**Background**

Assembly plants fill their machines with small loose parts by hand, and the machine waits whenever nobody does. They need a vibratory bowl feeder with a hopper: the operator tips in a box of parts, and they arrive one behind the other. The maker is a stainless sheet-metal and welding shop with a small machine shop. It will build 60 a year.

**Goals**

- Feed parts 10 to 16 mm wide and up to 9 mm high in a single file, at 60 a minute or more, with adjustable speed.
- Store at least 60 litres and 60 kg of parts, and top up the bowl without attention.
- Pause when the next machine signals that its track is full.
- Run two shifts a day for years.

**Constraints**

- Floor space: 1300 x 850 mm at most, without cord and hose. Hopper rim: no higher than 1700 mm.
- Mass: 350 kg at most, empty, for the plants' lifting gear.
- Parts leave to the right, onto a track whose floor is 900 mm above the ground; they may drop up to 5 mm. That track can reach in over the feeder's frame, but must not touch it.
- Supply: one 120 V, 60 Hz, 15 A outlet, and air at 5.5 bar through a 12 mm hose.
- The machine is wiped down daily with water and mild cleaner. Electrical enclosure: IP54.
- The enclosure must not open while the drives have power, and the main switch must take a padlock.
- Cost to make: about $12,000.
- The shop's deburring drum takes pieces up to 300 mm long. One fitter assembles each machine, with a hoist.

---

**What the brief asks of the machine**

1. **Loads.** For 60 kg of parts I size the hopper at 690 N, and I allow 5 kg in the bowl. At 120 strokes a second, sixteen hours make 6.9 million cycles a day, so the springs need endless life.

**Where the hopper goes**

2. **Above and behind the bowl.** The bowl with its return pan is about 590 mm wide.
   - Beside it, about 260 of the 850 mm would remain. A 238 mm throat with its two side frames already takes 336.
   - A low hopper with a belt rising at 45° to the bowl's rim, 1009 mm up, needs about 1000 mm of length. With the pan that makes about 1600, and 1300 are allowed.
   - So the bin stands on a sheet-metal stand, and a flat belt carries parts to a chute. The price is a rim at 1517 mm. The bin's centre lies 82 mm in front of the rear legs' axis, so a full bin doesn't tip the table.

3. **Bin and belt.** The bin is 600 mm square, with 34° slopes. Its straight part holds 46 litres and its slopes 22. I allow 200 N of belt pull: 200 N x 16 mm = 3.2 N m, and the gearmotor gives 4.5. A hand-set gate limits the layer. An ultrasonic sensor over the bowl starts the belt.

**Shaking the bowl**

4. **Two magnets that pull sideways.** Four spring packs lean 15° at a radius of 143 mm, so the bowl twists and lifts together. At the full 0.2° each way it moves 0.45 mm at the magnets' radius of 128 mm, but rises only 0.13 mm. One central magnet pulling down would need 3.3 times the force for the same work, about 8.6 kN. Two at the side need 1290 N each: 1.1 T over 2688 mm² of pole.

5. **The gap is 0.8 mm.** The armature's outer edge, at 170 mm, moves 0.59 mm at full stroke, which leaves 0.2. The magnets' mean pull takes less than 0.1 of that.

6. **Three leaves a pack, 57 x 6 mm, free over 115.** At full stroke each bends by 0.517 mm: 3 x 206,000 x 6 x 0.517 / 115² = 145 N/mm². One leaf of the same stiffness would be 8.7 mm thick and see 209. Separate leaves also let the fitter tune the drive. I estimate resonance at 118 to 127 Hz; it must be set just over 120.

7. **A heavy base on rubber.** The 381 mm square, 50 mm thick steel plate weighs 57 kg and takes the reaction. The mass limit stops me from making the table a block too: its 20 mm top weighs 73 kg, and doubling it would bring 290 kg to 363. Welded tube carries it instead.

**From heap to single file**

8. **Track.** Two turns, 25 mm wide and rising 3°, climb inside a 381 mm bore. A flared wall then guides the parts over the rim to an outside track, where rejects can fall into a pan and run back through an opening in the band.

9. **Selection by width.** A guide crowds the parts onto a ledge 12 mm wide. The centre of a 16 mm part lies 8 mm out and stays on. A second row of 10 mm parts has its centres 15 mm out and falls. Air jets remove wrongly lying parts and keep the pan and discharge moving.

10. **Discharge.** The lane narrows to 17.5 mm, so two 10 mm parts can't pass abreast. It ends 903 mm above the ground.

**Water, power and cost**

11. **Materials.** Table, bowl, hopper and cabinet are 304 stainless, since they are wiped or touch parts. The belt is polyurethane, and two blocks at the discharge are white acetal. The drive's base and arm are nickel-plated mild steel: they need thickness, and stainless plate would cost more there. The leaves must be spring steel and are only oiled.

12. **No costly moulds or patterns.** A cast bowl would spread its pattern over 60 machines a year. I weld it from sheet instead. The two coil bobbins are sintered nylon for the same reason.

13. **Enclosure.** A gutter with a lip runs round the opening and presses a 10 mm foam gasket to 7. A catch in the isolator's handle holds the door unless the switch is off.

**How the pieces are made**

- Sheet and plate: laser cut, then folded, rolled or pressed. Seven of the eight track sectors are identical quarter rings, so one forming set-up serves them.
- Bowl floor: spun to a shallow cone, then milled to its outline.
- Base and cross arm: flame cut, stress relieved and milled. The spring seats on the base are milled after welding, in one set-up, so that all four packs sit alike.
- Rollers and axle: turned, with bearing journals ground on the solid shafts.
- Magnet cores and armatures: stacked laminations. The coils are wound and potted.
- Edges that a hand meets: most small pieces are tumbled. Most of those over 300 mm are brushed, which costs hand time.
- Bought: gearmotor, belt, coupling, bearings, sensor, air unit, switchgear, screen, hinges, latch, signs and fasteners. The bowl's controller board is our own.

**Order of assembly**

1. Weld the table, and tie the jet tubes and signal cables that the drive will cover.
2. Build the drive on the bench: bolt the sprung arm to the base, hang the magnets and set their gaps with a shim. Then screw it to the table and tie the coil leads to their posts.
3. Weld the bowl with its fixed balance weights, fit its tooling and hold it with four toe clamps.
4. Bolt on the stand. Build the conveyor round its belt on the bench and hoist it on.
5. Add bin, gate, chute, sensor and gearmotor.
6. Hang the cabinet, fit its wired panel, then the air unit and cables. Cover the incoming terminals, and hang the door last.
7. Test earth and insulation, and tune with the customer's parts.

**Check against the brief**

- Single file, 60 a minute: to be tested. At 0.07° against the base, which swings back by a third of that, the bowl lifts with 1.8 g, so parts hop. The rate needs 16 mm/s if parts are 16 mm long, a seventh of the track's peak speed of 109. One knob sets the bowl's speed, another the belt's. Parts 9 mm high pass under the discharge's rail brace, 11 mm above the floor.
- 60 litres: met, 68. 60 kg: to be tested; ten spot welds carry about 81 N each on average.
- Automatic top-up and pause: provided for by sensor and contact; to be tested.
- Floor space: met, about 1170 x 760 of 1300 x 850 mm with the door shut. Rim: met, 1517 of 1700 mm, though a high lift for a full box. Signs on the bin's back and both its sides limit each box to 7 kg, a common guide value for women lifting close to the body at head height; 60 kg then takes nine boxes. Tipping over the rim stretches the arms, for which the guide value is 3 kg, so the buyer must be asked about a step or lifting aid.
- Mass: met by estimate, 290 of 350 kg.
- One fitter with a hoist: to be tried. The drive's base alone weighs 57 kg, and its slinging has still to be planned.
- Discharge: met, a drop of 3 mm where 5 are allowed. The next track must reach 166 mm in past the table's right edge and stay clear of the discharge, which swings about 0.5 mm toward it at full stroke.
- Outlet: met, 8 of 15 A (6.6 for the coils, 1.4 for the rest). Air: met, the hose's 12 mm push-in port and the regulator suit the supply.
- Two shifts for years: to be tested; 145 N/mm² is the leaves' stress, and their endurance at the clamps isn't worked out yet.
- Wiping and IP54: to be tested.
- Door and padlock: met, by the isolator's catch and the hasp in its handle. The incoming terminals stay live until the plug is pulled, so plastic covers lie over their screws and over those of the isolator's incoming side. Their tight pegs are pressed into the screw wells, and only a tool levers them out.
- $12,000: not costed, which must be done before release. Laser-cut sheet, bought units and the absence of costly moulds serve it.

**Weak spots**

- At full stroke parts fly wide at the ledge and go round again. The working setting is 0.07 to 0.1°.
- Leakage may halve the magnets' pull, so full stroke depends on good tuning. The pull must be measured on the first drive.
- Oiled leaves can rust and need inspection. Since pits start cracks, a coating that stands the bending must be chosen before release.
- The controller's firmware is untried.
- A separate stop button is missed; the isolator does that duty. A red one in a plugged 22 mm hole of the desk must cut both drives through a contactor, and releasing the button must not start them again. The middle rail has 57 mm free for the contactor; its circuit, the start that follows a stop and their wires have still to be worked out.
- Each coil lead is tied to its coil post, and hangs free over about 160 mm above the tie and 140 below it; untied, it would be 300. The leads must be checked for chafing, since a bared one can give a shock.

The model that follows doesn't have the stop button yet, and that holds up its release.

design.py (build123d, millimetres) builds the pieces and their assembly, and ends with product, the parts list, where each made piece names the folder of its shop programs. Its other words: bodies: what moves as one, the first standing still; joins: how the copies of a body hold; joints: a tree, each at 0 in the pose drawn; after: joints that move first; holds_by: the pair that keeps a setting, or hand, or load; flexible: thin and springy; stops: copies that meet at the end of a range; loops: pins that close a linkage; couples: gears, screws, belts and cables; followers: pushed along until they touch; springs: their two ends; order: each copy with the way it comes from, and how far; show: about six seconds of the product at work; comes_out: pulls right out; along: threaded on before the wire is fixed; flexes: a piece that bends as the hinge; pushed: stays until it is moved on; in_place: wound, tied or threaded where it sits; carries: the load of its use; yearly: how many are made in a year; spec: the ratings, loads, sizes and flows of such a product; drives: what moves each axis; tools: tool points with their payload; harnesses: wires and cables with their ends, holds and runs, cut to length. Part 1 of 7:

FILE: design.py
"""Vibratory bowl feeder with belt hopper, on a welded table with control cabinet and air unit."""
from math import atan2, ceil, cos, degrees, hypot, pi, radians, sin, sqrt, tan

from build123d import *


SIDES = (-1, 1)
CLEAR = {3: 3.4, 4: 4.5, 5: 5.5, 6: 6.6, 8: 9, 10: 11}  # clearance holes by thread
WASHER = {6: (6.4, 12, 1.6), 8: (8.4, 16, 1.6), 10: (10.5, 20, 2)}  # bore, outside, thickness
BONDED_SEAL = {4: (4.5, 5.4, 7, 1), 8: (8.7, 10.4, 14, 1)}  # the lip's bore, the ring's bore, outside, thickness
NUT = {3: (5.5, 2.4), 4: (7, 3.2), 5: (8, 4.7), 6: (10, 5.2), 16: (22, 5), 18: (24, 4)}  # across flats, height
SUNK_HEAD = 2.24  # ISO 10642, in thread diameters
MAINS_VOLTS, MAINS_HZ = 120, 60
SEAM, SLANT_SEAM, ROOT_GAP = 0.1, 0.4, 0.17  # fit-up gaps of welded sheet: square on, at the middle of a slanted edge, and in a butt
RELIEF = 0.5  # how far a relief reaches past a bend
EDGE_BREAK = 0.5  # the chamfer round both faces of the table top and the drive base

# Table: the bowl's axis is x = y = 0
TABLE_W, TABLE_FRONT, TABLE_BACK, TABLE_Z, TABLE_T, TABLE_R = 610, -214, 540, 575, 20, 12
LEG, TUBE_WALL, TUBE_R, RAIL_W = 76, 5, 8, 51  # wall and rail width
LEG_X, LEG_FRONT, LEG_REAR = 241, -150, 476
FOOT_OUT, FOOT_IN, FOOT_W, FOOT_T = 81, 43, 95, 20
ANCHOR_X, ANCHOR_Y, ANCHOR_D = 65, 31, 13.5
BAR_L, BAR_H, BAR_T, BAR_ZS = 554, 51, 12, (57, 519)
GROMMETS, GROMMET_D = ((80, 345), (0, 260)), 32  # the first leaves the air tubes room for their bends behind the drive
GROMMET_BARB, GROMMET_NOSE = 0.7, 4
TABLE_UNDER = TABLE_Z - TABLE_T
TABLE_MID = (LEG_FRONT + LEG_REAR) / 2
RAIL_Z, RAIL_SHIFT = TABLE_UNDER - LEG / 2, (LEG - RAIL_W) / 2
LEG_FACE = LEG_FRONT - LEG / 2
LEG_L, SIDE_RAIL_L, END_RAIL_L = TABLE_UNDER - FOOT_T, LEG_REAR - LEG_FRONT - LEG, 2 * LEG_X - LEG
VENT_D = 5  # weld vents
TAP_PAD, TAP_PAD_T = 30, 6  # welded inside the tubes and tapped with their walls
BRIDGE_W, BRIDGE_T, BRIDGE_H, BRIDGE_SPAN, BRIDGE_FOOT, BRIDGE_SLOPE, BRIDGE_BEND = 10, 2, 7, 16, 8, 45, 3  # tie points of flat bar for cables and tubes
LOOM_WAYS, LOOM_TIES = ((0, -72), (1, -74), (1, -90)), (290, 140)  # tubes, power and signals under the top: their grommet, their heading from it, and how far from it they are tied

# Drive: heights from the top of the base, sizes for the front spring pack and magnet
BASE, BASE_T, BASE_R, BASE_TAP_DEPTH = 381, 50, 3, 15
PAD, PAD_T, TAB_T, TAB_L, TAB_SCREW = 51, 15, 3, 85, 42
PAD_AT = (BASE - PAD) / 2
PAD_BORE, TAB_HOLE_D = 14, 8  # for the screw of the cap, and with play for that of the tab
FOOT_TAPS = [(side * (PAD_AT + TAB_SCREW), end * PAD_AT, 0) for side in SIDES for end in SIDES]
BASE_Z = TABLE_Z + 2 * TAB_T + PAD_T + BASE_T
LEAN, PACK_R, SEAT_X, SEAT_Z = 15, 143, 26, 32
LEAF_W, LEAF_T, LEAF_SPAN, LEAVES, SPACER_T = 57, 6, 140, 3, 1
CLAMP_H, CLAMP_T, BOLT_PITCH = 25, 12, 25
NUT_BAR_T = 15  # 50 kN in a pack bolt shear its thread with 121 N/mm2; C45 yields at 195
BOLT_PAIR = [(side * BOLT_PITCH / 2, 0, 0) for side in SIDES]
PACK_T = LEAVES * LEAF_T + (LEAVES + 1) * SPACER_T
BLOCK_T, SEAT_H, SEAT_STOCK = 20, 34, 2  # the stock that is milled off the seat after welding
GUSSET_T, GUSSET_X, GUSSET_L, GUSSET_H, GUSSET_TOE = 12, 33, 72, 42, 27
ARM_R, ARM_W, ARM_T, ARM_Z, ARM_FILLET, ARM_SHOULDER = 186, 28, 30, 156, 30, 112
TOE_T, TOE_DOWN, TOE_UP, TOE_SCREW_Z, TOE_TAP_DEPTH = 16, 26, 9, -11, 20  # heights from the bowl's seat
TOE_PLAY, HEEL_H, HEEL_T = 0.5, 5, 1
TOE_THREAD = 10  # 50 kN in the screw press the toe with 22 kN; it grips with 4.5 kN, and the full stroke asks 1.4
MAGNET_R, MAGNET_Z, MAGNET_GAP = 128, 119, 0.8  # gap
ARMATURE_T, ARMATURE_PLATE, ARMATURE_PLATE_T = 14, 96, 12
POST_X, POST_T, POST_W, POST_H = 130, 20, 102, 155
POST_HOLE_D, POST_HOLE_Y, POST_HOLE_Z = 22, 13.5, 40
RIB_L, RIB_H, RIB_TOE = 24, 31, 28
POST_BRIDGE_Y, POST_BRIDGE_Z = 34, 75  # the tie point of a coil lead, clear of the magnet's screws
PULL_SCREWS, PUSH_SCREWS = ((-32, 0), (32, 0)), ((-19, -22), (19, 22))
COIL_W, COIL_H, COIL_L, COIL_R, COIL_PLATE_T, COIL_SET = 100, 78, 72, 12, 12, 2
CORE_W, CORE_H, CORE_LEG, CORE_YOKE = 84, 48, 28, 16
BOBBIN_WALL, BOBBIN_PLAY, BOBBIN_L, WINDING_BUILD = 2, 0.2, 54, 10.5
COIL_TURNS, COIL_WIRE, COIL_AMPS = 305, 1.18, 3.3  # 1.2 T in the core, and 3 A/mm2 in the wire at most
COIL_X = POST_X - COIL_SET - COIL_PLATE_T
CORE_L = COIL_X - ARM_W / 2 - ARMATURE_PLATE_T - ARMATURE_T - MAGNET_GAP
CONDUIT_TURN, CONDUIT_L, CONDUIT_W, CONDUIT_H, CONDUIT_FIX, CONDUIT_LID_FIX = -30, 100, 34, 36, 20, 42
CONDUIT_EARTH, COIL_SPLICE = (0, -8, 7), (-16, -2, 22)
STROKE = 0.2  # degrees each way at most, bowl against base; the packs put resonance at 118 to 127 Hz, and leaves are changed until it lies just over the magnets' 120
STROKE_PITCH = 2 * pi * PACK_R * tan(radians(LEAN))

# Bowl: heights from its seat on the cross arm, angles anticlockwise from +x, the way the parts travel
BOWL_Z = BASE_Z + ARM_Z + ARM_T
BOWL_R, BAND_T, BAND_H = 190.5, 3, 177
BAND_R = BOWL_R + BAND_T
RING_R, RING_T = 165, 12
FLOOR_T, CONE_R, CONE_H, CONE_FLAT = 3, 163, 27, 20
FLOOR_Z = RING_T + FLOOR_T
TRACK_R, TRACK_T, TRACK_PITCH, TRACK_START, SECTOR, SECTORS = 165, 2, 60, 260, 90, 8
JOINT_STEP = 0.5  # floors and walls step away from the parts at their joints
LEAD_IN_RUN, LEAD_IN_CORNER = 17, 3  # degrees of the notch in the floor from which the track rises, and its corners
TRACK_Z = FLOOR_Z - JOINT_STEP - TRACK_T
SKIRT_FROM, SKIRT_TO = 35, 300  # along the first turn
TRACK_TOP = TRACK_Z + TRACK_T + TRACK_PITCH * SECTOR * SECTORS / 360
CROSS_END, CROSS_DROP, FLARE_FOOT, FLARE_RIM, FLARE_DROP = 333, 22.5, 231, 265, 21
FENCE_R, FENCE_END, FENCE_H = 214, 320.2, 20  # about its own centre; the crossover's fence ends on the band's edge, and just proud of it
FENCE_CENTRE = ((TRACK_R - FENCE_R) * cos(radians(TRACK_START)), (TRACK_R - FENCE_R) * sin(radians(TRACK_START)))
TAIL_END, TAIL_FOOT, TAIL_TOP = 357, 245, 145
NOTCH_Z, NOTCH_END, NOTCH_RUN = 151, 374, 6
OUTER_R, OUTER_END, OUTER_DROP, OUTER_WALL_H, OUTER_WALL_END = 269, 567, 29, 9, 533
BANK, BANK_R = 7, 212  # the outside track leans toward the band, about this radius
LEDGE_FROM, LEDGE_R = 558, 224  # 12 wide at its end: one file of parts that are 10 to 16 wide
GUIDE_FROM, GUIDE_TO, GUIDE_R, GUIDE_CENTRE, GUIDE_H = 490, 565, 192, (-13, -14), 13
GUIDE_SLOT = (495.5, 505)  # where the guide comes out of the band
WIPER_AT, WIPER_R, WIPER_L, WIPER_W, WIPER_H = 498, 232, 22, 8, 8
PAN_R, PAN_CURL_AT, PAN_CURL_END, PAN_CURL_R, PAN_T, PAN_Z, PAN_TOP = 296, 170, 276, 200, 2, 37, 101
PAN_FLOOR_T = 3  # the pan then rings at about 205 Hz, well above the drive
PAN_BEND_Y, PAN_FALL, PAN_RAMP = -105, 15, ((-218, PAN_TOP), (-60, 52))
RETURN_FROM, RETURN_TO, RETURN_H = 222, 247, 38  # opening in the band
WEIGHTS_AT, WEIGHT_W, WEIGHT_T, WEIGHT_Z, WEIGHT_H = (298, 318), 60, 30, 63, 50
GUIDE_BLOCK_X, GUIDE_BLOCK_Y, GUIDE_BLOCK_H, SUPPORT_Z = (-12, 50), -220, 51, 56
BALANCE_AT, BALANCE_SPAN, BALANCE_R, BALANCE_T = 238, 130, 50, 10  # under the floor, opposite the tooling's weight
GUIDE_BLOCK_SCREWS, BLOCK_TAP_DEPTH = ((271, 98), (281, 106)), 17  # angle and height, from inside the band
SUPPORT_SCREWS = [(x, -208, SUPPORT_Z) for x in (-4, 38)]
# Discharge: an arc that runs out straight toward +x; heights from its floor
EXIT_CENTRE, EXIT_Z, EXIT_FALL, EXIT_R, LANE_W, EXIT_L = (15, -15), 75, 2, 223, 17.5, 124
EXIT_W = LANE_W + 2 * JOINT_STEP
MOUTH_AT, MOUTH_L = 225, 92  # the outer lip runs straight back to the ledge, where the lane is 23 wide
LANE_FROM, LANE_TO, LANE_L, LANE_H = 221, 262, 71, 4  # the inner fence's arc, its straight and its height
BLOCK_LEAD, BLOCK_LEAD_TOP = 2.5, EXIT_Z + 13  # the guide block's foot begins behind the fence
TOP_RAIL_FROM, TOP_RAIL_L, TOP_RAIL_Z, TOP_RAIL_H = 228, 114, 5, 23
LOW_RAIL_FROM, LOW_RAIL_UP, LOW_RAIL_DOWN, LOW_RAIL_STEP = 235, 3, 13, 63
INNER_RAIL_H, INNER_LUG = 10, 7
RAIL_SCREW_AT, RAIL_SCREW_X, RAIL_SCREW_Z, RAIL_SPACER_D = 238, 44, 17, 8
BRACE_W, BRACE_T, BRACE_KNEE, BRACE_RISE = 12, 4, 29, 11
EXIT_GUSSETS = ((55, 48, 55), (126, 40, 61))  # x and underside at the discharge's front edge, and top at the band
EXIT_GUSSET_ROOT = 40  # their underside at the band
EXIT_FRONT = EXIT_CENTRE[1] - EXIT_R
JET_AT, JET_Z, JET_LUG, JET_LUG_T, JET_BODY, JET_TAB_T = 199, 172, 14, 8, 12, 3
JET_PORT_Y, JET_NOZZLE_Y, NOZZLE_D, NOZZLE_BORE, NOZZLE_R = -32, -22, 3, 2, 9
JET_TAB_END, JET_BODY_END, JET_PORT_DEPTH, JET_PASSAGE = 7, -8, 7, 2.5
SELECTOR_NOZZLE, DISCHARGE_NOZZLE, PAN_NOZZLE = (46, 25, 6), (10, 130, 6), (36, 90, 15)  # stem, bend, tip
PAN_JET_R, PAN_JET_Z, NOZZLE_SEAT = 279, 92, 1
STAY_D, STAY_DROP, STAY_FOOT, STAY_END = 1.6, 43, 8, 4  # wire, its place down the selector's nozzle, its foot on the band, and the end of its hook
STAY_R = (NOZZLE_D + SEAM + STAY_D) / 2
STAY_FLAT_T, STAY_FLAT_W, STAY_BLEND = 0.4 * STAY_D, 2 * STAY_D, 2  # the foot is hammered flat
NOZZLE_X = BAND_R + JET_LUG_T + JET_BODY / 2
STAY_L, STAY_TURN = hypot(NOZZLE_X, JET_NOZZLE_Y) - BAND_R - SEAM - STAY_FLAT_T / 2, degrees(atan2(-JET_NOZZLE_Y, NOZZLE_X))
STAY_START = (-STAY_L, STAY_R, -STAY_R - STAY_BLEND - STAY_FOOT)
EXIT_JET_X, EXIT_JET_Z, EXIT_JET_DROP, EXIT_JET_L = 3, 121, 13, 20

# Stand
STAND_X, STAND_FRONT, STAND_D, STAND_H, STAND_T, STAND_LIP, STAND_FLANGE = 168, 354, 175, 528, 3, 16, 35
STAND_PITCH, STAND_BOLT_X = 63.5, 150
STAND_HOLE_D, STAND_HOLE_ZS, STAND_SLOT_L, STAND_SLOT_ZS = 9, (502, 445), 28, (358, 295, 115, 51)
STAND_BACK_W, STAND_BACK_T, STAND_BACK_FOOT = 320, 2, 256
STAND_Y = STAND_FRONT + STAND_D / 2
STAND_TAPS = [(side * STAND_BOLT_X, STAND_Y + end * STAND_PITCH, 0) for side in SIDES for end in SIDES]

# Conveyor and hopper: y and z from the drive roller's axis
HEAD_Y, HEAD_RISE = 158, 42
HEAD_Z = TABLE_Z + STAND_H + HEAD_RISE
ROLLER_D, ROLLER_L, SHAFT_D, SHOULDER_D, CENTRES = 32, 254, 12, 14.5, 387
SHAFT_LEFT, SHAFT_RIGHT, SHAFT_FLAT = -153, 181, 5
BELT_W, BELT_T, SHEET = 250, 1.5, 2
WEB_X, CHANNEL_T, LEDGE_X, CHANNEL_FRONT, CHANNEL_BACK = 129, 3, 153, -17, 447
WEB_OUT = WEB_X + CHANNEL_T
BED_FRONT, BED_BACK, GUIDE_T = 22, 360, 3
BED_Z = ROLLER_D / 2
LEDGE_Z = BED_Z + GUIDE_T
LEDGE_BOLT_X, LEDGE_BOLT_YS = 144, (42, 152, 262)
STAND_BOLT_YS = [STAND_Y - HEAD_Y + side * STAND_PITCH for side in SIDES]
HEAD_BEARING, TAIL_BEARING = (12, 14.9, 21, 5), (12, 15.8, 24, 6)  # 6801 and 6901: bore, inner ring, outside, width
HOUSING_R, HOUSING_T, HOUSING_SCREWS, HOUSING_SINK = 15.5, 10, ((-11, 11), (11, 11)), (6, 3.5)  # screws and their counterbores
SPIGOT_HOLE, SPIGOT_D, SPIGOT_L = 24, 23.85, 2.5  # locates a housing in the web
HEAD_SHOULDER, HEAD_FLOAT, FLOAT_SEAT_D = WEB_OUT + 2, 1, HEAD_BEARING[2] + 0.02  # the left bearing slides this far each way in its G7 seat
SNAP_D, SNAP_BORE, SNAP_T, SNAP_GROOVE, SNAP_GAP = 22, 18.5, 1, 1.1, 4  # snap ring SB 21
JOURNAL_D, SLIP_D, HEAD_SEAT_D, TAIL_SEAT_D = SHAFT_D + 0.01, SHAFT_D - 0.03, HEAD_BEARING[2] - 0.01, TAIL_BEARING[2] - 0.01  # m5, f7 and M7
UNDERCUT_D, UNDERCUT_W, END_CHAMFER, SHOULDER_R, CENTRE_D, FLAT_L = 11.5, 1.1, 0.5, 0.5, 5, 18
CENTRE_DEPTH = CENTRE_D / 2 / tan(radians(30))
CROWN, CROWN_L = 0.2, 50  # both ends of the drive roller fall away, which centres the belt
TAIL_BORE, TAIL_SEAT_L, AXLE_D, CLIP_D, CLIP_T, CLIP_GROOVE = 22, 9, 15, 25.2, 1.2, 1.3  # DIN 472 circlip 24
HOUSING_CORNER, HOUSING_RELIEF_D, HOUSING_BORE = 3, 18, 15  # a sleeve reaches the inner ring through the bore
TAKE_UP, TAKE_UP_L, TAKE_UP_H, TAKE_UP_T, TAKE_UP_R = 8, 22, 30, 16, 4
AXLE_END, AXLE_SHOULDER = WEB_OUT + TAKE_UP_T + 2, ROLLER_L / 2 - TAIL_SEAT_L
LUG_W, LUG_T, LUG_H, LUG_Y, JACK_L = 16, 10, 14, 348, 50
BIN, BIN_Y, BIN_TOP, BIN_KNEE, BIN_RELIEF, THROAT, THROAT_Z = 600, 236, 372, 243, 3.5, 238, 121
BIN_SLOPE = degrees(atan2(BIN_KNEE - THROAT_Z, (BIN - THROAT) / 2))
TROUGH_X, TROUGH_Z, TROUGH_FRONT = 120, 18.5, 2
TROUGH_BACK = BIN_Y + TROUGH_X
FLANGE_X, FLANGE_Z, FLANGE_BOLT_X, FLANGE_BOLT_ZS = 144, 21, 135, (37, 100)
ANGLE_FRONT, ANGLE_H = 60, 38
SPOTS, SPOT_PITCH, SPOT_Z, SPOT_D, SPOT_DEPTH = 5, 55, 22, 8, 0.15  # the dimples of its spot welds
GATE_W, GATE_LOW, GATE_HIGH, GATE_LIP, GATE_TRAVEL = 234, -14, 172, 17, 60  # along the slope from the throat
GATE_STUD_X, GATE_STUD_AT, GATE_STUD_L = 57, 92, 25
SIGN_W, SIGN_H, SIGN_T = 160, 60, 1
CHUTE_FALL, CHUTE_UNDER, CHUTE_START, CHUTE_END, CHUTE_TIP_H, CHUTE_TOP, CHUTE_CLEAR = 30, 21.5, 9, 213, 51, 119, 19
SENSOR_X, SENSOR_Y, SENSOR_Z, SENSOR_D = -142, -165, -108, 18
SENSOR_SCREW_Y, SENSOR_SCREW_ZS = -175, (-90, -67)
TIE_Y, TIE_W, TIE_T, TIE_LOOP, TIE_HOLE_D, SENSOR_CABLE_D = 150, 2.5, 1, 6, 4, 5
TIE_HOLE = (TIE_LOOP + TIE_HOLE_D / 2 - TIE_T / 2 - STAND_X, TIE_Y, -HEAD_RISE)
COVER_X, COVER_FRONT, COVER_TOP, COVER_BOTTOM = 180, 366, 30, -40
MOUNT_X, MOUNT_Y, MOUNT_TOP, MOUNT_T, MOUNT_FOOT, MOUNT_BOLT_YS = 222, 38, 42, 3, 90, (55, 78)
MOUNT_HOOD = 22  # the top leg ends short of the brake's punch
MOTOR_PLATE_T, MOTOR_SCREWS = 6, [(y, z) for y in (-26, 26) for z in (-30, 22)]
STRAP_W, STRAP_LAP = 18, 7
MOTOR_X, MOTOR_BARREL, MOTOR_L = MOUNT_X + MOTOR_PLATE_T, 102, 138
COUPLING_X, COUPLING_D, COUPLING_L, DISC_T, TONGUE_W, TONGUE_H = 188.5, 32, 45, 13, 8, 5  # Oldham
HUB_SCREW, HUB_CLAMP_L, HUB_SLIT = (10, 4, 17.5), 10, 1
JUNCTION_Y, JUNCTION_FIX, JUNCTION_GLAND_X, JUNCTION_GLAND_Z, JUNCTION_LID_X, JUNCTION_LID_T = 124, 22, -8, -42, 6, 4
JUNCTION_LID_SCREWS = [(side * 27, z) for side in SIDES for z in (-5, -51)]
JUNCTION_TAP = 9.5
MOTOR_POLES, MOTOR_ROWS, MOTOR_ENTRY_Z = (0, 10, 20), (-3, -13), -25  # the terminals in the box: y of the poles, x of the entries for lead and cable

# Cabinet: from the middle of its lower back edge
CAB_W, CAB_H, CAB_D, CAB_T, CAB_Z, CAB_FLANGE, CAB_LIP = 406, 500, 203, 1.5, 38, 22, 12.5
CAB_Y = LEG_FACE - BAR_T
GUTTER_X = CAB_W / 2 - CAB_FLANGE + 2 * CAB_T + RELIEF
CAB_SCREWS = [(side * 120, z - CAB_Z) for z in BAR_ZS for side in SIDES]
DOOR_GAP, DOOR_D, DOOR_AJAR, DOOR_SWING = 4, 17, 1.5, 103
DOOR_FACE = -CAB_D - DOOR_GAP - DOOR_D
GASKET_W, GASKET_T = 14, 10  # the lip squeezes it by 30%
HINGE_X, HINGE_Y, HINGE_ZS = -196, -213, (80, 420)
DOOR_STAY_AT, DOOR_STAY_Z, DOOR_STAY_L, DOOR_STAY_W, DOOR_STAY_T = (-76, -186), 27, 220, 18, 3  # pivot, underside, and the bar between its eyes
STAY_RAIL_W, STAY_RAIL_H, STAY_RAIL_END, STAY_SLOT_Y, STAY_BRACKET_W, STAY_BRACKET_L = 30, 24, 14, 20, 40, 80
PIVOT_D, PIVOT_L, PIVOT_THREAD, PIVOT_THREAD_L, PIVOT_HEAD_D, PIVOT_HEAD_T = 7, 5, 5, 7, 11, 2.7  # shoulder screw DIN 923
PIVOT_PLAY, PIVOT_WASHER_D, PIVOT_WASHER_T = 0.4, 14, 1.6
STAY_PAD_D, STAY_PAD_T = 12, PIVOT_THREAD_L - DOOR_STAY_T
LATCH_AT, ISOLATOR_AT = (153, 250), (119, 369)
SHAFT_SOCKET_D, SHAFT_KEYWAY, SHAFT_PIN_D, SHAFT_PIN_L = 10, 3.2, 3, 7
CATCH_Z, CATCH_SLOT, STEM_D, COLLAR_D, COLLAR_Z, COLLAR_T = -2, 4, 16, 20, 5, 4  # inside the isolator's handle, from the door's face
GRIP_L, GRIP_W, GRIP_UNDER, GRIP_TOP, GRIP_NOSE, GRIP_CREST, HASP_W, HASP_PROUD = 47, 24, 26, 48, 22, 9, 10, 2
HASP_PIN, HASP_PIN_D, HASP_GROOVES, HASP_PITCH = (10, 36), 3, 4, 5
LATCH_REACH, CAM_T = DOOR_D + DOOR_GAP + CAB_T, 4
RATING_W, RATING_H, RATING_T, RATING_Z, RATING_RIVET = 128, 75, 1, 434, 58
DEVICE_HOLE, DEVICE_NOTCH, DEVICE_ACROSS = 22.5, 3.2, 24.1  # 22 hole to IEC 60947-5-1
LATCH_FLATS, DEVICE_PLAY = 20.1, 0.3
KNOBS, SELECTORS, BLANKS = ((-153, -64), (-88, -64)), ((-153, -141), (-88, -141)), ((-25, -64), (-25, -141))
DIAL, DIAL_T, DIAL_TICKS, TICK_R, TICK_L, KNOB_SWEEP = 47, 1, 11, 19, 4, 300
SCREEN_AT, SCREEN, SCREEN_CUT = (95, -101), (130, 102), (119, 93)
POT_POLES, POT_ENTRY_Z, SELECTOR_POLES, SELECTOR_ENTRY_Z = (-4.5, 0, 4.5), -31, (-3.5, 3.5), -41
POT_R, CONTACT_W, SCREEN_D, SCREEN_PLAY = 10, 14, 32, 0.2  # what hangs under the top
SCREEN_POWER, SCREEN_PORT, SCREEN_ENTRY_Z = (-28, 12.6, 11.4), (25, 20, 11), -22  # sockets in its left side: y, width and height
D_SUB_SHELL = (16.3, 7.9)
GLANDS = [(y, z) for z in (205, 165, 125) for y in (-85, -125)]  # y and z on the right wall
GLAND_BORE, GLAND_GRIP, INSERT_D, INSERT_L, VALVE_CABLE_D, TWIN_PITCH = 9, 18, 9.8, 8, 4, 4.4  # the seal in a gland, and its inserts for thin cables
JET_VALVE_Y, JET_VALVE_Z, JET_VALVE_FIX, JET_VALVE_IN, JET_VALVE_OUTS = -24, 295, 40, -25, (33, 15, -3)
JET_VALVE_SOCKET = (11, -30, -54)  # the mouth of its coil's M8 connector
LINE_COIL = [Vector(at) for at in ((228, -392, 356), (234, -428, 272), (233, -421, 200), (228, -388, 172), (222, -356, 262))]  # the inner side of the hank beside it, from the floor
HANK_TURNS, HANK_STEP, LINE_CABLE_D = 3, Vector(7, -4), 7
CORD_COIL, CORD_COIL_R, CORD_PITCH, CORD_TURNS = (200, -305), 58, 11, 4  # the cord lies in a flat coil on the floor
HOOK_D, HOOK_L, HOOK_TIP, HOOK_BEND = 4, 58, 16, 6  # the hank hangs on it
STUD_FLANGE_D = 13  # the whole ring of the earth lug lies on it
EARTH_STUD_Z, EARTH_STUD_YS, DOOR_STUD_AT, STUD_FLANGE, LUG_SHEET, LUG_REACH, LUG_BARREL = 85, (-175, -42), (-165, 215), 0.8, 0.8, 15, 2.3

# Back panel: x to the right, y up from the cabinet's bottom, z toward the operator
PANEL_W, PANEL_H, PANEL_T, PANEL_GAP = 350, 448, 4, 12
PANEL_STUDS = [(side * 162, CAB_H / 2 + up * 214) for up in SIDES for side in SIDES]
PANEL_FACE = -CAB_T - PANEL_GAP - PANEL_T
DIN_L, DIN_H, DIN_YS, DIN_END, ENTRY_Z, SHOULDER = 290, 7.5, (ISOLATOR_AT[1], 217), 5, 18, 14
STRIP_L, STRIP_AT, TERMINALS, EARTH_POLES, END_CLAMP_W = 156, (60, 80), 19, (11, 14, 17, 18), 8
MAINS_POLE, SCREW_COVER_T, SCREW_PEG = 15, 2, 3  # this terminal and the next stay live with the isolator off, so their screws are covered
DUCT_W, DUCT_H, DUCT_PITCH, DUCT_SLOT, DUCT_END, DUCT_YS, RISER_X = 25, 40, 10, 6, 35, (141, 293, 440), 160
DUCT_L = 2 * RISER_X - DUCT_W
SIGNAL_RISER, POWER_RISER = RISERS = (-RISER_X, DUCT_YS), (RISER_X, DUCT_YS[:2])  # x, and the ducts that it joins
# Cases on the rails: width, height, depth, and poles in a row
ISOLATOR_CASE, BREAKER_CASE, SUPPLY_CASE, RELAY_CASE = (36, 68, 56, 3), (17.5, 82, 68, 1), (40, 90, 100, 4), (16, 78, 62, 2)
BLOCK_CASE, LOGIC_CASE, BELT_CASE, TERMINAL_CASE = (31, 48, 40, 5), (95, 85, 75, 10), (90, 100, 55, 6), (6.2, 48, 40, 1)
# Devices: x, y and case
MAIN_SWITCH, SUPPLY = (*ISOLATOR_AT, ISOLATOR_CASE), (-12, DIN_YS[0], SUPPLY_CASE)
BOWL_BREAKER, BELT_BREAKER, SUPPLY_BREAKER = BREAKERS = [(x, DIN_YS[0], BREAKER_CASE) for x in (90, 70, 50)]
NEUTRAL, PLUS, ZERO = BLOCKS = [(x, DIN_YS[0], BLOCK_CASE) for x in (25, -50, -82)]
BOWL_RELAY, BELT_RELAY = RELAYS = [(x, DIN_YS[0], RELAY_CASE) for x in (-106, -126)]
LOGIC, BELT_CONTROL = (-70, DIN_YS[1], LOGIC_CASE), (80, DIN_YS[1], BELT_CASE)
STRIP = [(STRIP_AT[0] + (k - (TERMINALS - 1) / 2) * TERMINAL_CASE[0], STRIP_AT[1], TERMINAL_CASE) for k in range(TERMINALS)]

# Bowl controller board: from its middle
BOARD_W, BOARD_H, BOARD_T, BOARD_R, BOARD_AT, BOARD_LIFT, BOARD_HOLE_D, STANDOFF_D = 120, 80, 1.6, 2, (-82, 70), 8, 3.2, 4.2
BOARD_HOLES = [(side * (BOARD_W / 2 - 5), up * (BOARD_H / 2 - 5)) for up in SIDES for side in SIDES]
BOARD_ROW, MAINS_IN, COILS_OUT, SIGNALS_IN = 34, (22, 7.5), (40, 7.5), (-16, 5.08)  # terminals: x of the first pole, and pitch
SINK_AT, SINK_W, SINK_D, SINK_H, SINK_WEB, SINK_PIN_X, SINK_HOLE_D = (28, -17), 42, 25, 50.8, 2.2, 12.7, 2.5
TRIAC_LEGS = ((2.54, 3.7), (0, 7.9), (-2.54, 3.7))  # from the sink's middle; the middle leg is set forward for creepage
TRIAC_TAB, TRIAC_SCREW_Z, TRIAC_HOLE_D = 1.3, 17.7, 1.1  # TO-220
FUSE_AT, FUSE_PITCH, FUSE_PEG_D = (14.5, 14.75), 22.5, 2.7  # holder for 5 x 20

# Air unit: its axis runs along y beside the left rail; stations are y
AIR_PLATE_Y, AIR_PLATE_Z, AIR_PLATE_T, AIR_PLATE_SCREWS = (-148, 12), (434, 540), 12, (-90, -30)
AIR_Z, AIR_REACH, AIR_EAR = 486, 50, 41
AIR_WALL = -LEG_X - LEG / 2 - AIR_PLATE_T
AIR_X = AIR_WALL - AIR_REACH
TEE_Y, SHUT_OFF_Y, REGULATOR_Y, SOFT_START_Y, ADAPTER_Y, AIR_BRACKET_YS = 160, 30, -46, -99, -149, (-127, -4)
FILTER_RIM, FILTER_FLOOR = -48, -130
AIR_BORE, G_QUARTER, PLUG_D, AIR_BAR = 8, 13.16, 16, 5.5
REGULATOR_TURNS = (-3, 5)  # from its setting to the highest pressure and the lowest
AIR_SPACER_Y, AIR_SPACER_T, AIR_CLAMP, SILENCER_T, SILENCER_SCREWS = -75, 6, 21, 9, ((-22, -14, -57), (22, 14, -57))
VALVE_COVER_Z, PILOT_Z, PILOT_Y, PILOT_SEAT, PILOT_SCREW_XS = 22, 43, 11, 8, (4, 15)
SUPPLY_D, TEE_ARM, TEE_SOCKET, INLET_L, FITTING_SOCKET = 12, 31, 18, 44, 15  # push-in 12
INLET_Y = SHUT_OFF_Y + 27
LINK_FROM, LINK_TO = INLET_Y + INLET_L - FITTING_SOCKET, TEE_Y - TEE_ARM + TEE_SOCKET

X, Y, Z = Vector(1, 0, 0), Vector(0, 1, 0), Vector(0, 0, 1)
CUT = Mode.SUBTRACT
ON_END = (Align.CENTER, Align.CENTER, Align.MIN)


# ---------------------------------------------------------------- sketches and features

def polar(radius, angle):
    return radius * cos(radians(angle)), radius * sin(radians(angle))


def facing(at, way):
    """The place at a point whose z axis looks along way."""
    return Plane(at, z_dir=way).location


def outline(corners):
    """A face through corners (u, v), or (u, v, radius) where they are rounded."""
    with BuildSketch() as face:
        Polygon(*[corner[:2] for corner in corners], align=None)
        for u, v, *radius in corners:
            if radius:
                fillet(face.vertices().sort_by_distance((u, v, 0))[0], radius[0])
    return face.sketch


def oblong(u0, u1, v0, v1, *radius):
    return outline([(u0, v0, *radius), (u1, v0, *radius), (u1, v1, *radius), (u0, v1, *radius)])


def folded(line, t):
    """The section of sheet that lies on the left of line, bent to an inside radius of one thickness."""
    points = [Vector(*point) for point in line]
    normals = [Z.cross(b - a).normalized() for a, b in zip(points, points[1:])]
    near, far = [], []
    for point, before, after in zip(points, normals[:1] + normals, normals + normals[-1:]):
        across = point + (before + after) * (t / (1 + before.dot(after)))
        turn = before.cross(after).Z
        radii = ((), ()) if abs(turn) < 1e-6 else ((2 * t,), (t,)) if turn > 0 else ((t,), (2 * t,))
        near.append((point.X, point.Y, *radii[0]))
        far.append((across.X, across.Y, *radii[1]))
    return outline(near + far[::-1])


def sector(inner, outer, start, end, centre=(0, 0)):
    """Part of a ring."""
    with BuildSketch() as face:
        with BuildLine():
            arcs = [CenterArc(centre, radius, start, end - start) for radius in (inner, outer)]
            Line(arcs[0] @ 0, arcs[1] @ 0)
            Line(arcs[0] @ 1, arcs[1] @ 1)
        make_face()
    return face.sketch


def spiral(start, end, section):
    """Sections for a loft round the bowl's axis; section(angle) gives the corners as (radius, height)."""
    steps = max(round((end - start) / 4), 3)
    angles = [start + (end - start) * k / steps for k in range(steps + 1)]
    return [Face(Wire.make_polygon([(*polar(r, angle), z) for r, z in section(angle)])) for angle in angles]


def short_of(angle, radius):
    """Where a length of track ends that butts on the next one at angle."""
    return angle - degrees(ROOT_GAP / radius)


def run_in(inner, outer, angle, length):
    """The straight that leads into a sector which starts at angle."""
    return Rot(0, 0, angle) * oblong(inner, outer, -length, 0)


def strip(inner, outer, low, high):
    return [(inner, low), (outer, low), (outer, high), (inner, high)]


def block(x0, x1, y0, y1, z0, z1, mode=Mode.ADD):
    with Locations(((x0 + x1) / 2, (y0 + y1) / 2, (z0 + z1) / 2)):
        Box(abs(x1 - x0), abs(y1 - y0), abs(z1 - z0), mode=mode)


def boss(at, way, d, length, mode=Mode.ADD):
    with Locations(facing(at, way)):
        Cylinder(d / 2, length, align=ON_END, mode=mode)


def drill(places, way, d, depth):
    with Locations(*[facing(at, way) for at in places]):
        Cylinder(d / 2, depth, align=ON_END, mode=CUT)


def hexagon(flats):
    return outline([polar(flats / sqrt(3), 60 * k) for k in range(6)])


def turned(profile):
    """Revolves corners (radius, height) about z."""
    revolve(Plane.XZ * outline(profile), Axis.Z)


def tray(width, height, t, side, end):
    """A sheet on z = 0 with all four edges folded up and the corners relieved."""
    w, h = width / 2, height / 2
    relief = 2 * t + RELIEF
    extrude(Plane.XZ * folded([(-w, side), (-w, 0), (w, 0), (w, side)], t), h - relief, both=True)
    extrude(Plane.YZ * folded([(-h, end), (-h, 0), (h, 0), (h, end)], t), w - relief, both=True)


# ---------------------------------------------------------------- places of the modules

def stay_run(swing):
    """Where along the door the stay's sliding screw stands, when the door is open by swing."""
    pivot = (Vector(DOOR_STAY_AT) - (HINGE_X, HINGE_Y)).rotate(Axis.Z, swing) + (HINGE_X, HINGE_Y)
    return pivot.X + sqrt(DOOR_STAY_L ** 2 - (pivot.Y - DOOR_FACE - CAB_T - STAY_SLOT_Y) ** 2)


DRIVE = Pos(0, 0, BASE_Z)
BOWL = Pos(0, 0, BOWL_Z)
QUARTERS = [Rot(0, 0, 90 * k) for k in range(4)]
HALVES = QUARTERS[::2]
# A pack's seat: x across the leaves, y up along them, z into the spring block
SEAT = Plane((SEAT_X, -PACK_R, SEAT_Z), x_dir=Y, z_dir=(cos(radians(LEAN)), 0, sin(radians(LEAN)))).location
PACKS = [DRIVE * quarter * SEAT for quarter in QUARTERS]
# A magnet: z from its plate toward the poles, y up
MAGNETS = [DRIVE * half * Plane((COIL_X, -MAGNET_R, MAGNET_Z), x_dir=-Y, z_dir=-X).location for half in HALVES]
# On the back of a coil post: x down along the lead, z away from the post
POST_BRIDGES = [DRIVE * half * Plane((POST_X + POST_T, POST_BRIDGE_Y - MAGNET_R, POST_BRIDGE_Z), x_dir=Y - 2 * Z, z_dir=X).location for half in HALVES]
FEET = [Pos(side * PAD_AT, end * PAD_AT, TABLE_Z) * Rot(0, 0, 90 - 90 * side) for end in SIDES for side in SIDES]
CONDUIT = DRIVE * Rot(0, 0, CONDUIT_TURN)
EXIT = Pos(*EXIT_CENTRE, EXIT_Z) * Rot(0, EXIT_FALL, 0)
JET = Rot(0, 0, JET_AT) * Pos(BAND_R + JET_LUG_T, 0, JET_Z)
PAN_JET = Rot(0, 0, TAIL_END) * Pos(PAN_JET_R, -JET_LUG_T, PAN_JET_Z) * Rot(0, 0, -90)
SIDE_JETS = (JET, PAN_JET)
EXIT_JET = Pos(EXIT_JET_X, GUIDE_BLOCK_Y, EXIT_JET_Z)
HEAD = Pos(0, HEAD_Y, HEAD_Z)
HOPPER = HEAD * Pos(0, BIN_Y, THROAT_Z)
# On the bin's right, back and left, where a box can be tipped in
SIGNS = [HOPPER * quarter * Plane((0, -BIN / 2, (BIN_KNEE + BIN_TOP) / 2 - THROAT_Z), x_dir=X, z_dir=-Y).location for quarter in QUARTERS[1:]]
# The underside of the bin's front slope: y up the slope, z outward
SLOPE = Plane((0, -THROAT / 2, 0), x_dir=X, z_dir=(0, -sin(radians(BIN_SLOPE)), -cos(radians(BIN_SLOPE))))
GATE = HOPPER * SLOPE.location
SENSOR = HEAD * Pos(SENSOR_X, SENSOR_Y, SENSOR_Z)
TIE = HEAD * Pos(TIE_LOOP / 2 - STAND_X, TIE_Y, -HEAD_RISE - SENSOR_CABLE_D / 2)
CABINET = Pos(0, CAB_Y, CAB_Z)
DESK = CABINET * Pos(0, 0, CAB_H)
HINGE = CABINET * Pos(HINGE_X, HINGE_Y, 0)
SWUNG = HINGE * Rot(0, 0, -DOOR_AJAR)
# Door and panel: x to the right, y up, z toward the operator
DOOR = SWUNG * Pos(-HINGE_X, DOOR_FACE - HINGE_Y, 0) * Rot(90, 0, 0)
PANEL = CABINET * Pos(0, PANEL_FACE, 0) * Rot(90, 0, 0)
STAY_RAIL = DOOR * Pos(0, DOOR_STAY_Z + DOOR_STAY_T + PIVOT_WASHER_T, -CAB_T) * Rot(-90, 0, 0)
# The seats of the stay's two shoulder screws: on the bracket, and on the stay under the rail
STAY_PIVOT, STAY_SLIDER = STAY_SEATS = CABINET * Pos(*DOOR_STAY_AT, DOOR_STAY_Z - PIVOT_WASHER_T), STAY_RAIL * Pos(stay_run(DOOR_AJAR), STAY_SLOT_Y, -PIVOT_WASHER_T)
STAY_SPAN = STAY_SLIDER.position - STAY_PIVOT.position
DOOR_STAY = STAY_PIVOT * Pos(0, 0, PIVOT_WASHER_T) * Rot(0, 0, degrees(atan2(STAY_SPAN.Y, STAY_SPAN.X)))
AIR = Pos(AIR_X, 0, AIR_Z)


# ---------------------------------------------------------------- table

def make_table_top():
    with BuildPart() as part:
        extrude(oblong(-TABLE_W / 2, TABLE_W / 2, TABLE_FRONT, TABLE_BACK, TABLE_R), TABLE_T)
        chamfer(part.edges().filter_by(Plane.XY), EDGE_BREAK)
        drill(FOOT_TAPS, Z, 6, TABLE_T)
        drill(STAND_TAPS, Z, 8, TABLE_T)
        drill([(x, y, 0) for x, y in GROMMETS], Z, GROMMET_D, TABLE_T)
    return part.part


def tube_section(width, height):
    with BuildSketch() as face:
        RectangleRounded(width, height, TUBE_R)
        RectangleRounded(width - 2 * TUBE_WALL, height - 2 * TUBE_WALL, TUBE_R - TUBE_WALL, mode=CUT)
    return face.sketch


def make_rear_leg():
    with BuildPart() as part:
        extrude(tube_section(LEG, LEG), LEG_L)
        drill([(0, -LEG / 2, RAIL_Z - FOOT_T)], Y, VENT_D, TUBE_WALL)
    return part.part

def make_front_leg():
    with BuildPart() as part:
        extrude(tube_section(LEG, LEG), LEG_L)
        drill([(0, -LEG / 2, z - FOOT_T) for z in BAR_ZS], Y, 8, TUBE_WALL)
    return part.part


def make_right_rail():
    with BuildPart() as part:
        extrude(Plane.XZ * tube_section(RAIL_W, LEG), SIDE_RAIL_L / 2, both=True)
        drill([(0, 0, -LEG / 2)], Z, VENT_D, TUBE_WALL)
    return part.part


def make_left_rail():
    with BuildPart() as part:
        extrude(Plane.XZ * tube_section(RAIL_W, LEG), SIDE_RAIL_L / 2, both=True)
        drill([(-RAIL_W / 2, y - TABLE_MID, 0) for y in AIR_PLATE_SCREWS], X, 8, TUBE_WALL)
    return part.part


def make_end_rail():
    with BuildPart() as part:
        extrude(Plane.YZ * tube_section(RAIL_W, LEG), END_RAIL_L / 2, both=True)
        drill([(0, 0, -LEG / 2)], Z, VENT_D, TUBE_WALL)
    return part.part


def make_leg_pad():
    with BuildPart() as part:
        with BuildSketch():
            RectangleRounded(TAP_PAD, TAP_PAD, 3)
        extrude(amount=TAP_PAD_T)
        drill([(0, 0, 0)], Z, 8, TAP_PAD_T)
    return part.part


RAIL_PAD_TAPS = [(y, 0, 0) for y in AIR_PLATE_SCREWS]


def make_rail_pad():  # its x runs along the rail
    front, rear = AIR_PLATE_SCREWS
    with BuildPart() as part:
        extrude(oblong(front - TAP_PAD / 2, rear + TAP_PAD / 2, -TAP_PAD / 2, TAP_PAD / 2, 3), TAP_PAD_T)
        drill(RAIL_PAD_TAPS, Z, 8, TAP_PAD_T)
    return part.part


def make_foot_plate():
    with BuildPart() as part:
        extrude(oblong(-FOOT_IN, FOOT_OUT, -FOOT_W / 2, FOOT_W / 2, 3), FOOT_T)
        drill([(ANCHOR_X, side * ANCHOR_Y, 0) for side in SIDES], Z, ANCHOR_D, FOOT_T)
    return part.part


def make_cabinet_bar():
    with BuildPart() as part:
        Box(BAR_L, BAR_H, BAR_T, align=ON_END)
        drill([(side * LEG_X, 0, 0) for side in SIDES], Z, CLEAR[8], BAR_T)
        drill([(x, 0, 0) for x, z in CAB_SCREWS[:2]], Z, 8, BAR_T)
    return part.part


def make_grommet():
    r, nose = GROMMET_D / 2, -TABLE_T - GROMMET_NOSE
    with BuildPart() as part:
        turned([(r - 2, nose), (r - 1, nose), (r + GROMMET_BARB, -TABLE_T), (r, -TABLE_T), (r, 0), (r + 4, 0), (r + 4, 3, 1.5), (r - 2, 3, 1.5)])
        with Locations(*QUARTERS[:2]):  # slits part it into four fingers
            block(-GROMMET_D, GROMMET_D, -1, 1, nose, -TABLE_T / 4, CUT)
    return part.part


def make_tie_bridge():
    """Tack-welded by its feet. A cable lies along its back, and the tie passes under it."""
    rise, low = BRIDGE_H - BRIDGE_T, BRIDGE_T / 2
    heel = BRIDGE_SPAN / 2 + rise / tan(radians(BRIDGE_SLOPE))
    half = [(BRIDGE_SPAN / 2, low + rise), (heel, low), (heel + BRIDGE_FOOT, low)]
    with BuildPart() as part:
        with BuildLine(Plane.XZ):
            FilletPolyline(*[(-x, z) for x, z in half[::-1]], *half, radius=BRIDGE_BEND)
        with BuildSketch(Plane.YZ.offset(-heel - BRIDGE_FOOT)):
            with Locations((0, low)):
                Rectangle(BRIDGE_W, BRIDGE_T)
        sweep()
    return part.part


def make_cable_hook():
    with BuildPart() as part:
        with BuildLine(Plane.XZ):
            FilletPolyline((0, 0), (0, HOOK_L), (HOOK_TIP, HOOK_L), radius=HOOK_BEND)
        with BuildSketch():
            Circle(HOOK_D / 2)
        sweep()
    return part.part


# ---------------------------------------------------------------- drive

def make_foot_tab():
    with BuildPart() as part:
        extrude(oblong(-PAD / 2, TAB_L - PAD / 2, -PAD / 2, PAD / 2, 3), TAB_T)
        drill([(TAB_SCREW, 0, 0)], Z, TAB_HOLE_D, TAB_T)
        drill([(0, 0, 0)], Z, PAD_BORE, TAB_T)
    return part.part


def make_foot_pad():
    with BuildPart() as part:
        with BuildSketch():
            RectangleRounded(PAD, PAD, 3)
            Circle(PAD_BORE / 2, mode=CUT)
        extrude(amount=PAD_T)
    return part.part


def make_foot_cap():
    """Set flush with the base's corner, and then screwed to it through tab and pad."""
    with BuildPart() as part:
        with BuildSketch():
            RectangleRounded(PAD, PAD, 3)
            Circle(CLEAR[6] / 2, mode=CUT)
        extrude(amount=TAB_T)
    return part.part


CAP_TAPS = [(side * PAD_AT, end * PAD_AT, -BASE_T) for side in SIDES for end in SIDES]
CONDUIT_TAPS = [(*polar(side * CONDUIT_FIX, CONDUIT_TURN), 0) for side in SIDES]


def make_base():
    with BuildPart() as part:
        with BuildSketch():
            RectangleRounded(BASE, BASE, BASE_R)
        extrude(amount=-BASE_T)
        chamfer(part.edges().filter_by(Plane.XY), EDGE_BREAK)
        drill(CAP_TAPS, Z, 6, BASE_TAP_DEPTH)
        drill(CONDUIT_TAPS, -Z, 5, BASE_TAP_DEPTH)
    return part.part


def bolt_pair(d, depth):
    drill(BOLT_PAIR, Z, d, depth)


def block_foot(z):
    """Where the top of the base lies along the leaves, at a depth z in a spring block."""
    return -SEAT_Z / cos(radians(LEAN)) - z * tan(radians(LEAN))


def make_spring_block():
    """Its mitred foot stands on the base, and is welded to it and to both gussets."""
    top = SEAT_H / 2
    side_view = [(block_foot(-SEAT_STOCK), -SEAT_STOCK), (-top, -SEAT_STOCK), (-top, 0), (top, 0), (top, BLOCK_T), (block_foot(BLOCK_T), BLOCK_T)]
    with BuildPart() as part:
        extrude(Plane.YZ * outline(side_view), LEAF_W / 2, both=True)
        bolt_pair(CLEAR[10], BLOCK_T)
    return part.part


def make_gusset():
    with BuildPart() as part:
        extrude(outline([(0, 0), (GUSSET_L, 0), (GUSSET_L - 5, GUSSET_TOE, 2), (20, GUSSET_H, 2), (-6, GUSSET_H, 2)]), GUSSET_T / 2, both=True)
    return part.part


def make_coil_post():
    with BuildPart() as part:
        block(0, POST_T, -POST_W / 2, POST_W / 2, 0, POST_H)
        drill([(0, side * POST_HOLE_Y, POST_HOLE_Z) for side in SIDES], X, POST_HOLE_D, POST_T)
        drill([(0, y, MAGNET_Z + z) for y, z in PULL_SCREWS], X, CLEAR[8], POST_T)
        drill([(0, y, MAGNET_Z + z) for y, z in PUSH_SCREWS], X, 8, POST_T)
    return part.part


def make_post_rib():
    """Stands behind the post and braces it against the magnet's pull."""
    with BuildPart() as part:
        extrude(outline([(0, 0), (RIB_L, 0), (RIB_L, RIB_TOE, 2), (0, RIB_H)]), GUSSET_T / 2, both=True)
    return part.part


def make_post_bridge():
    """A tie bridge of mild steel, welded to a coil post and plated with it."""
    return make_tie_bridge()


def make_leaf_spring():
    with BuildPart() as part:
        extrude(oblong(-LEAF_W / 2, LEAF_W / 2, -CLAMP_H / 2, LEAF_SPAN + CLAMP_H / 2, 2), LEAF_T)
        drill([(side * BOLT_PITCH / 2, y, 0) for side in SIDES for y in (0, LEAF_SPAN)], Z, CLEAR[10], LEAF_T)
    return part.part


def pack_plate(thickness, hole):
    with BuildPart() as part:
        with BuildSketch():
            RectangleRounded(LEAF_W, CLAMP_H, 2)
        extrude(amount=thickness)
        bolt_pair(hole, thickness)
    return part.part


def make_leaf_spacer():
    return pack_plate(SPACER_T, CLEAR[10])


def make_upper_clamp_bar():
    return pack_plate(CLAMP_T, CLEAR[10])


def make_lower_clamp_bar():
    return pack_plate(NUT_BAR_T, 10)


ARM_SEAT = Pos(0, 0, -ARM_Z) * SEAT * Pos(0, LEAF_SPAN, 0)


def make_cross_arm():
    """Four arms, each with a leaning spring seat."""
    with BuildPart() as part:
        with BuildSketch() as cross:
            Rectangle(2 * ARM_R, ARM_W)
            Rectangle(ARM_W, 2 * ARM_R)
            fillet(cross.vertices().sort_by_distance((0, 0, 0))[:4], ARM_FILLET)
        extrude(amount=ARM_T)
        for quarter in QUARTERS:
            with Locations(quarter * ARM_SEAT):
                block(PACK_R - ARM_R - 1, PACK_R - ARM_SHOULDER, -ARM_T, ARM_T, -PACK_T, 0, CUT)
                bolt_pair(10, ARM_W)
            with Locations(quarter):
                drill([(0, -ARM_R, ARM_T + TOE_SCREW_Z)], Y, TOE_THREAD, TOE_TAP_DEPTH)
    return part.part


def make_armature_plate():
    with BuildPart() as part:
        block(0, ARMATURE_PLATE_T, -ARMATURE_PLATE / 2, ARMATURE_PLATE / 2, -ARMATURE_PLATE, 0)
    return part.part


def make_armature():
    """A stack of I laminations, as wide as the core's outer legs, which closes the flux."""
    with BuildPart() as part:
        Box(CORE_W, CORE_H, ARMATURE_T, align=ON_END)
    return part.part


def make_toe_clamp():
    """Its heel bears on the arm's end and its hollow toe on the band."""
    with BuildPart() as part:
        block(0, TOE_T, -ARM_W / 2, ARM_W / 2, -TOE_DOWN, TOE_UP)
        drill([(-ARM_R, 0, -TOE_PLAY)], Z, 2 * BAND_R, TOE_UP + TOE_PLAY)
        block(0, HEEL_T, -ARM_W / 2, ARM_W / 2, HEEL_H - TOE_DOWN, 0, CUT)
        drill([(0, 0, TOE_SCREW_Z)], X, CLEAR[TOE_THREAD], TOE_T)
    return part.part


def make_coil_plate():
    with BuildPart() as part:
        with BuildSketch():
            RectangleRounded(COIL_W, COIL_H, COIL_R)
        extrude(amount=-COIL_PLATE_T)
        drill([(x, y, 0) for x, y in PULL_SCREWS], -Z, 8, COIL_PLATE_T)
    return part.part


def make_magnet_core():
    """A stack of E laminations."""
    with BuildPart() as part:
        Box(CORE_W, CORE_H, CORE_L, align=ON_END)
        for side in SIDES:
            block(side * CORE_LEG / 2, side * (CORE_W - CORE_LEG) / 2, -CORE_H / 2, CORE_H / 2, CORE_YOKE, CORE_L, CUT)
    return part.part


def round_core(grow):
    """The outline that stands off the core's middle leg by grow."""
    return oblong(-CORE_LEG / 2 - grow, CORE_LEG / 2 + grow, -CORE_H / 2 - grow, CORE_H / 2 + grow, grow)


def make_bobbin():
    barrel = BOBBIN_PLAY + BOBBIN_WALL
    with BuildPart() as part:
        extrude(round_core(barrel), BOBBIN_L)
        for z in (0, BOBBIN_L - BOBBIN_WALL):
            extrude(Plane.XY.offset(z) * round_core(barrel + WINDING_BUILD), BOBBIN_WALL)
        extrude(round_core(BOBBIN_PLAY), BOBBIN_L, mode=CUT)
    return part.part


def make_winding():
    barrel = BOBBIN_PLAY + BOBBIN_WALL
    with BuildPart() as part:
        extrude(round_core(barrel + WINDING_BUILD), BOBBIN_L - 2 * BOBBIN_WALL)
        extrude(round_core(barrel), BOBBIN_L, mode=CUT)
    return part.part


def make_coil_potting():
    core = make_magnet_core()
    with BuildPart() as part:
        with BuildSketch():
            RectangleRounded(COIL_W, COIL_H, COIL_R)
        extrude(amount=COIL_L)
        fillet(part.edges().group_by(Axis.Z)[-1], 2)
        add(core, mode=CUT)
        extrude(Plane.XY.offset(CORE_YOKE) * round_core(BOBBIN_PLAY + BOBBIN_WALL + WINDING_BUILD), BOBBIN_L, mode=CUT)
    return part.part


def make_conduit_body():
    with BuildPart() as part:
        with BuildSketch():
            RectangleRounded(CONDUIT_L, CONDUIT_W, 14)
        extrude(amount=CONDUIT_H)
        fillet(part.edges().group_by(Axis.Z)[0], 5)
        boss((-64, 0, 16), X, 28, 128)
        boss((0, 0, 16), Y, 28, 31)
        extrude(Plane.XY.offset(3) * oblong(-37, 37, -14, 14, 6), CONDUIT_H, mode=CUT)
        drill([(-64, 0, 16)], X, 16, 128)
        drill([(0, 0, 16)], Y, 16, 31)
        boss(CONDUIT_EARTH, -Z, 9, 4)
        drill([CONDUIT_EARTH], -Z, 4, 6.5)
        drill([(side * CONDUIT_FIX, 0, 0) for side in SIDES], Z, CLEAR[5], 3)
        drill([(side * CONDUIT_LID_FIX, 0, CONDUIT_H) for side in SIDES], -Z, 4, 9)
    return part.part


def make_conduit_cover():
    with BuildPart() as part:
        with BuildSketch():
            RectangleRounded(CONDUIT_L + 2, CONDUIT_W + 2, 15)
        extrude(amount=3)
        fillet(part.edges().group_by(Axis.Z)[-1], 2)
        with BuildSketch(Plane.XY.offset(3)):
            SlotOverall(2 * CONDUIT_LID_FIX - 16, CONDUIT_W - 14)
        extrude(amount=-1, taper=45, mode=CUT)
        drill([(side * CONDUIT_LID_FIX, 0, 0) for side in SIDES], Z, CLEAR[4], 3)
    return part.part


# ---------------------------------------------------------------- bowl

def flare(angle):
    """How far the top turn has swung out over the band: 0 where it leaves, 1 at the flare's tip."""
    return ((angle - TRACK_START) / (CROSS_END - TRACK_START)) ** 2


def crossover_z(angle):
    return TRACK_TOP - CROSS_DROP * flare(angle)


def blend(angle, start, end):
    """Goes smoothly from 0 at start to 1 at end."""
    share = min(max((angle - start) / (end - start), 0), 1)
    return share * share * (3 - 2 * share)


def outer_z(angle, radius):
    """The outside track falls evenly, and takes on its bank along the flare's tail."""
    fall = OUTER_DROP * (angle - CROSS_END) / (OUTER_END - CROSS_END)
    return TRACK_TOP - CROSS_DROP - fall + (radius - BANK_R) * tan(radians(BANK)) * blend(angle, CROSS_END, TAIL_END)
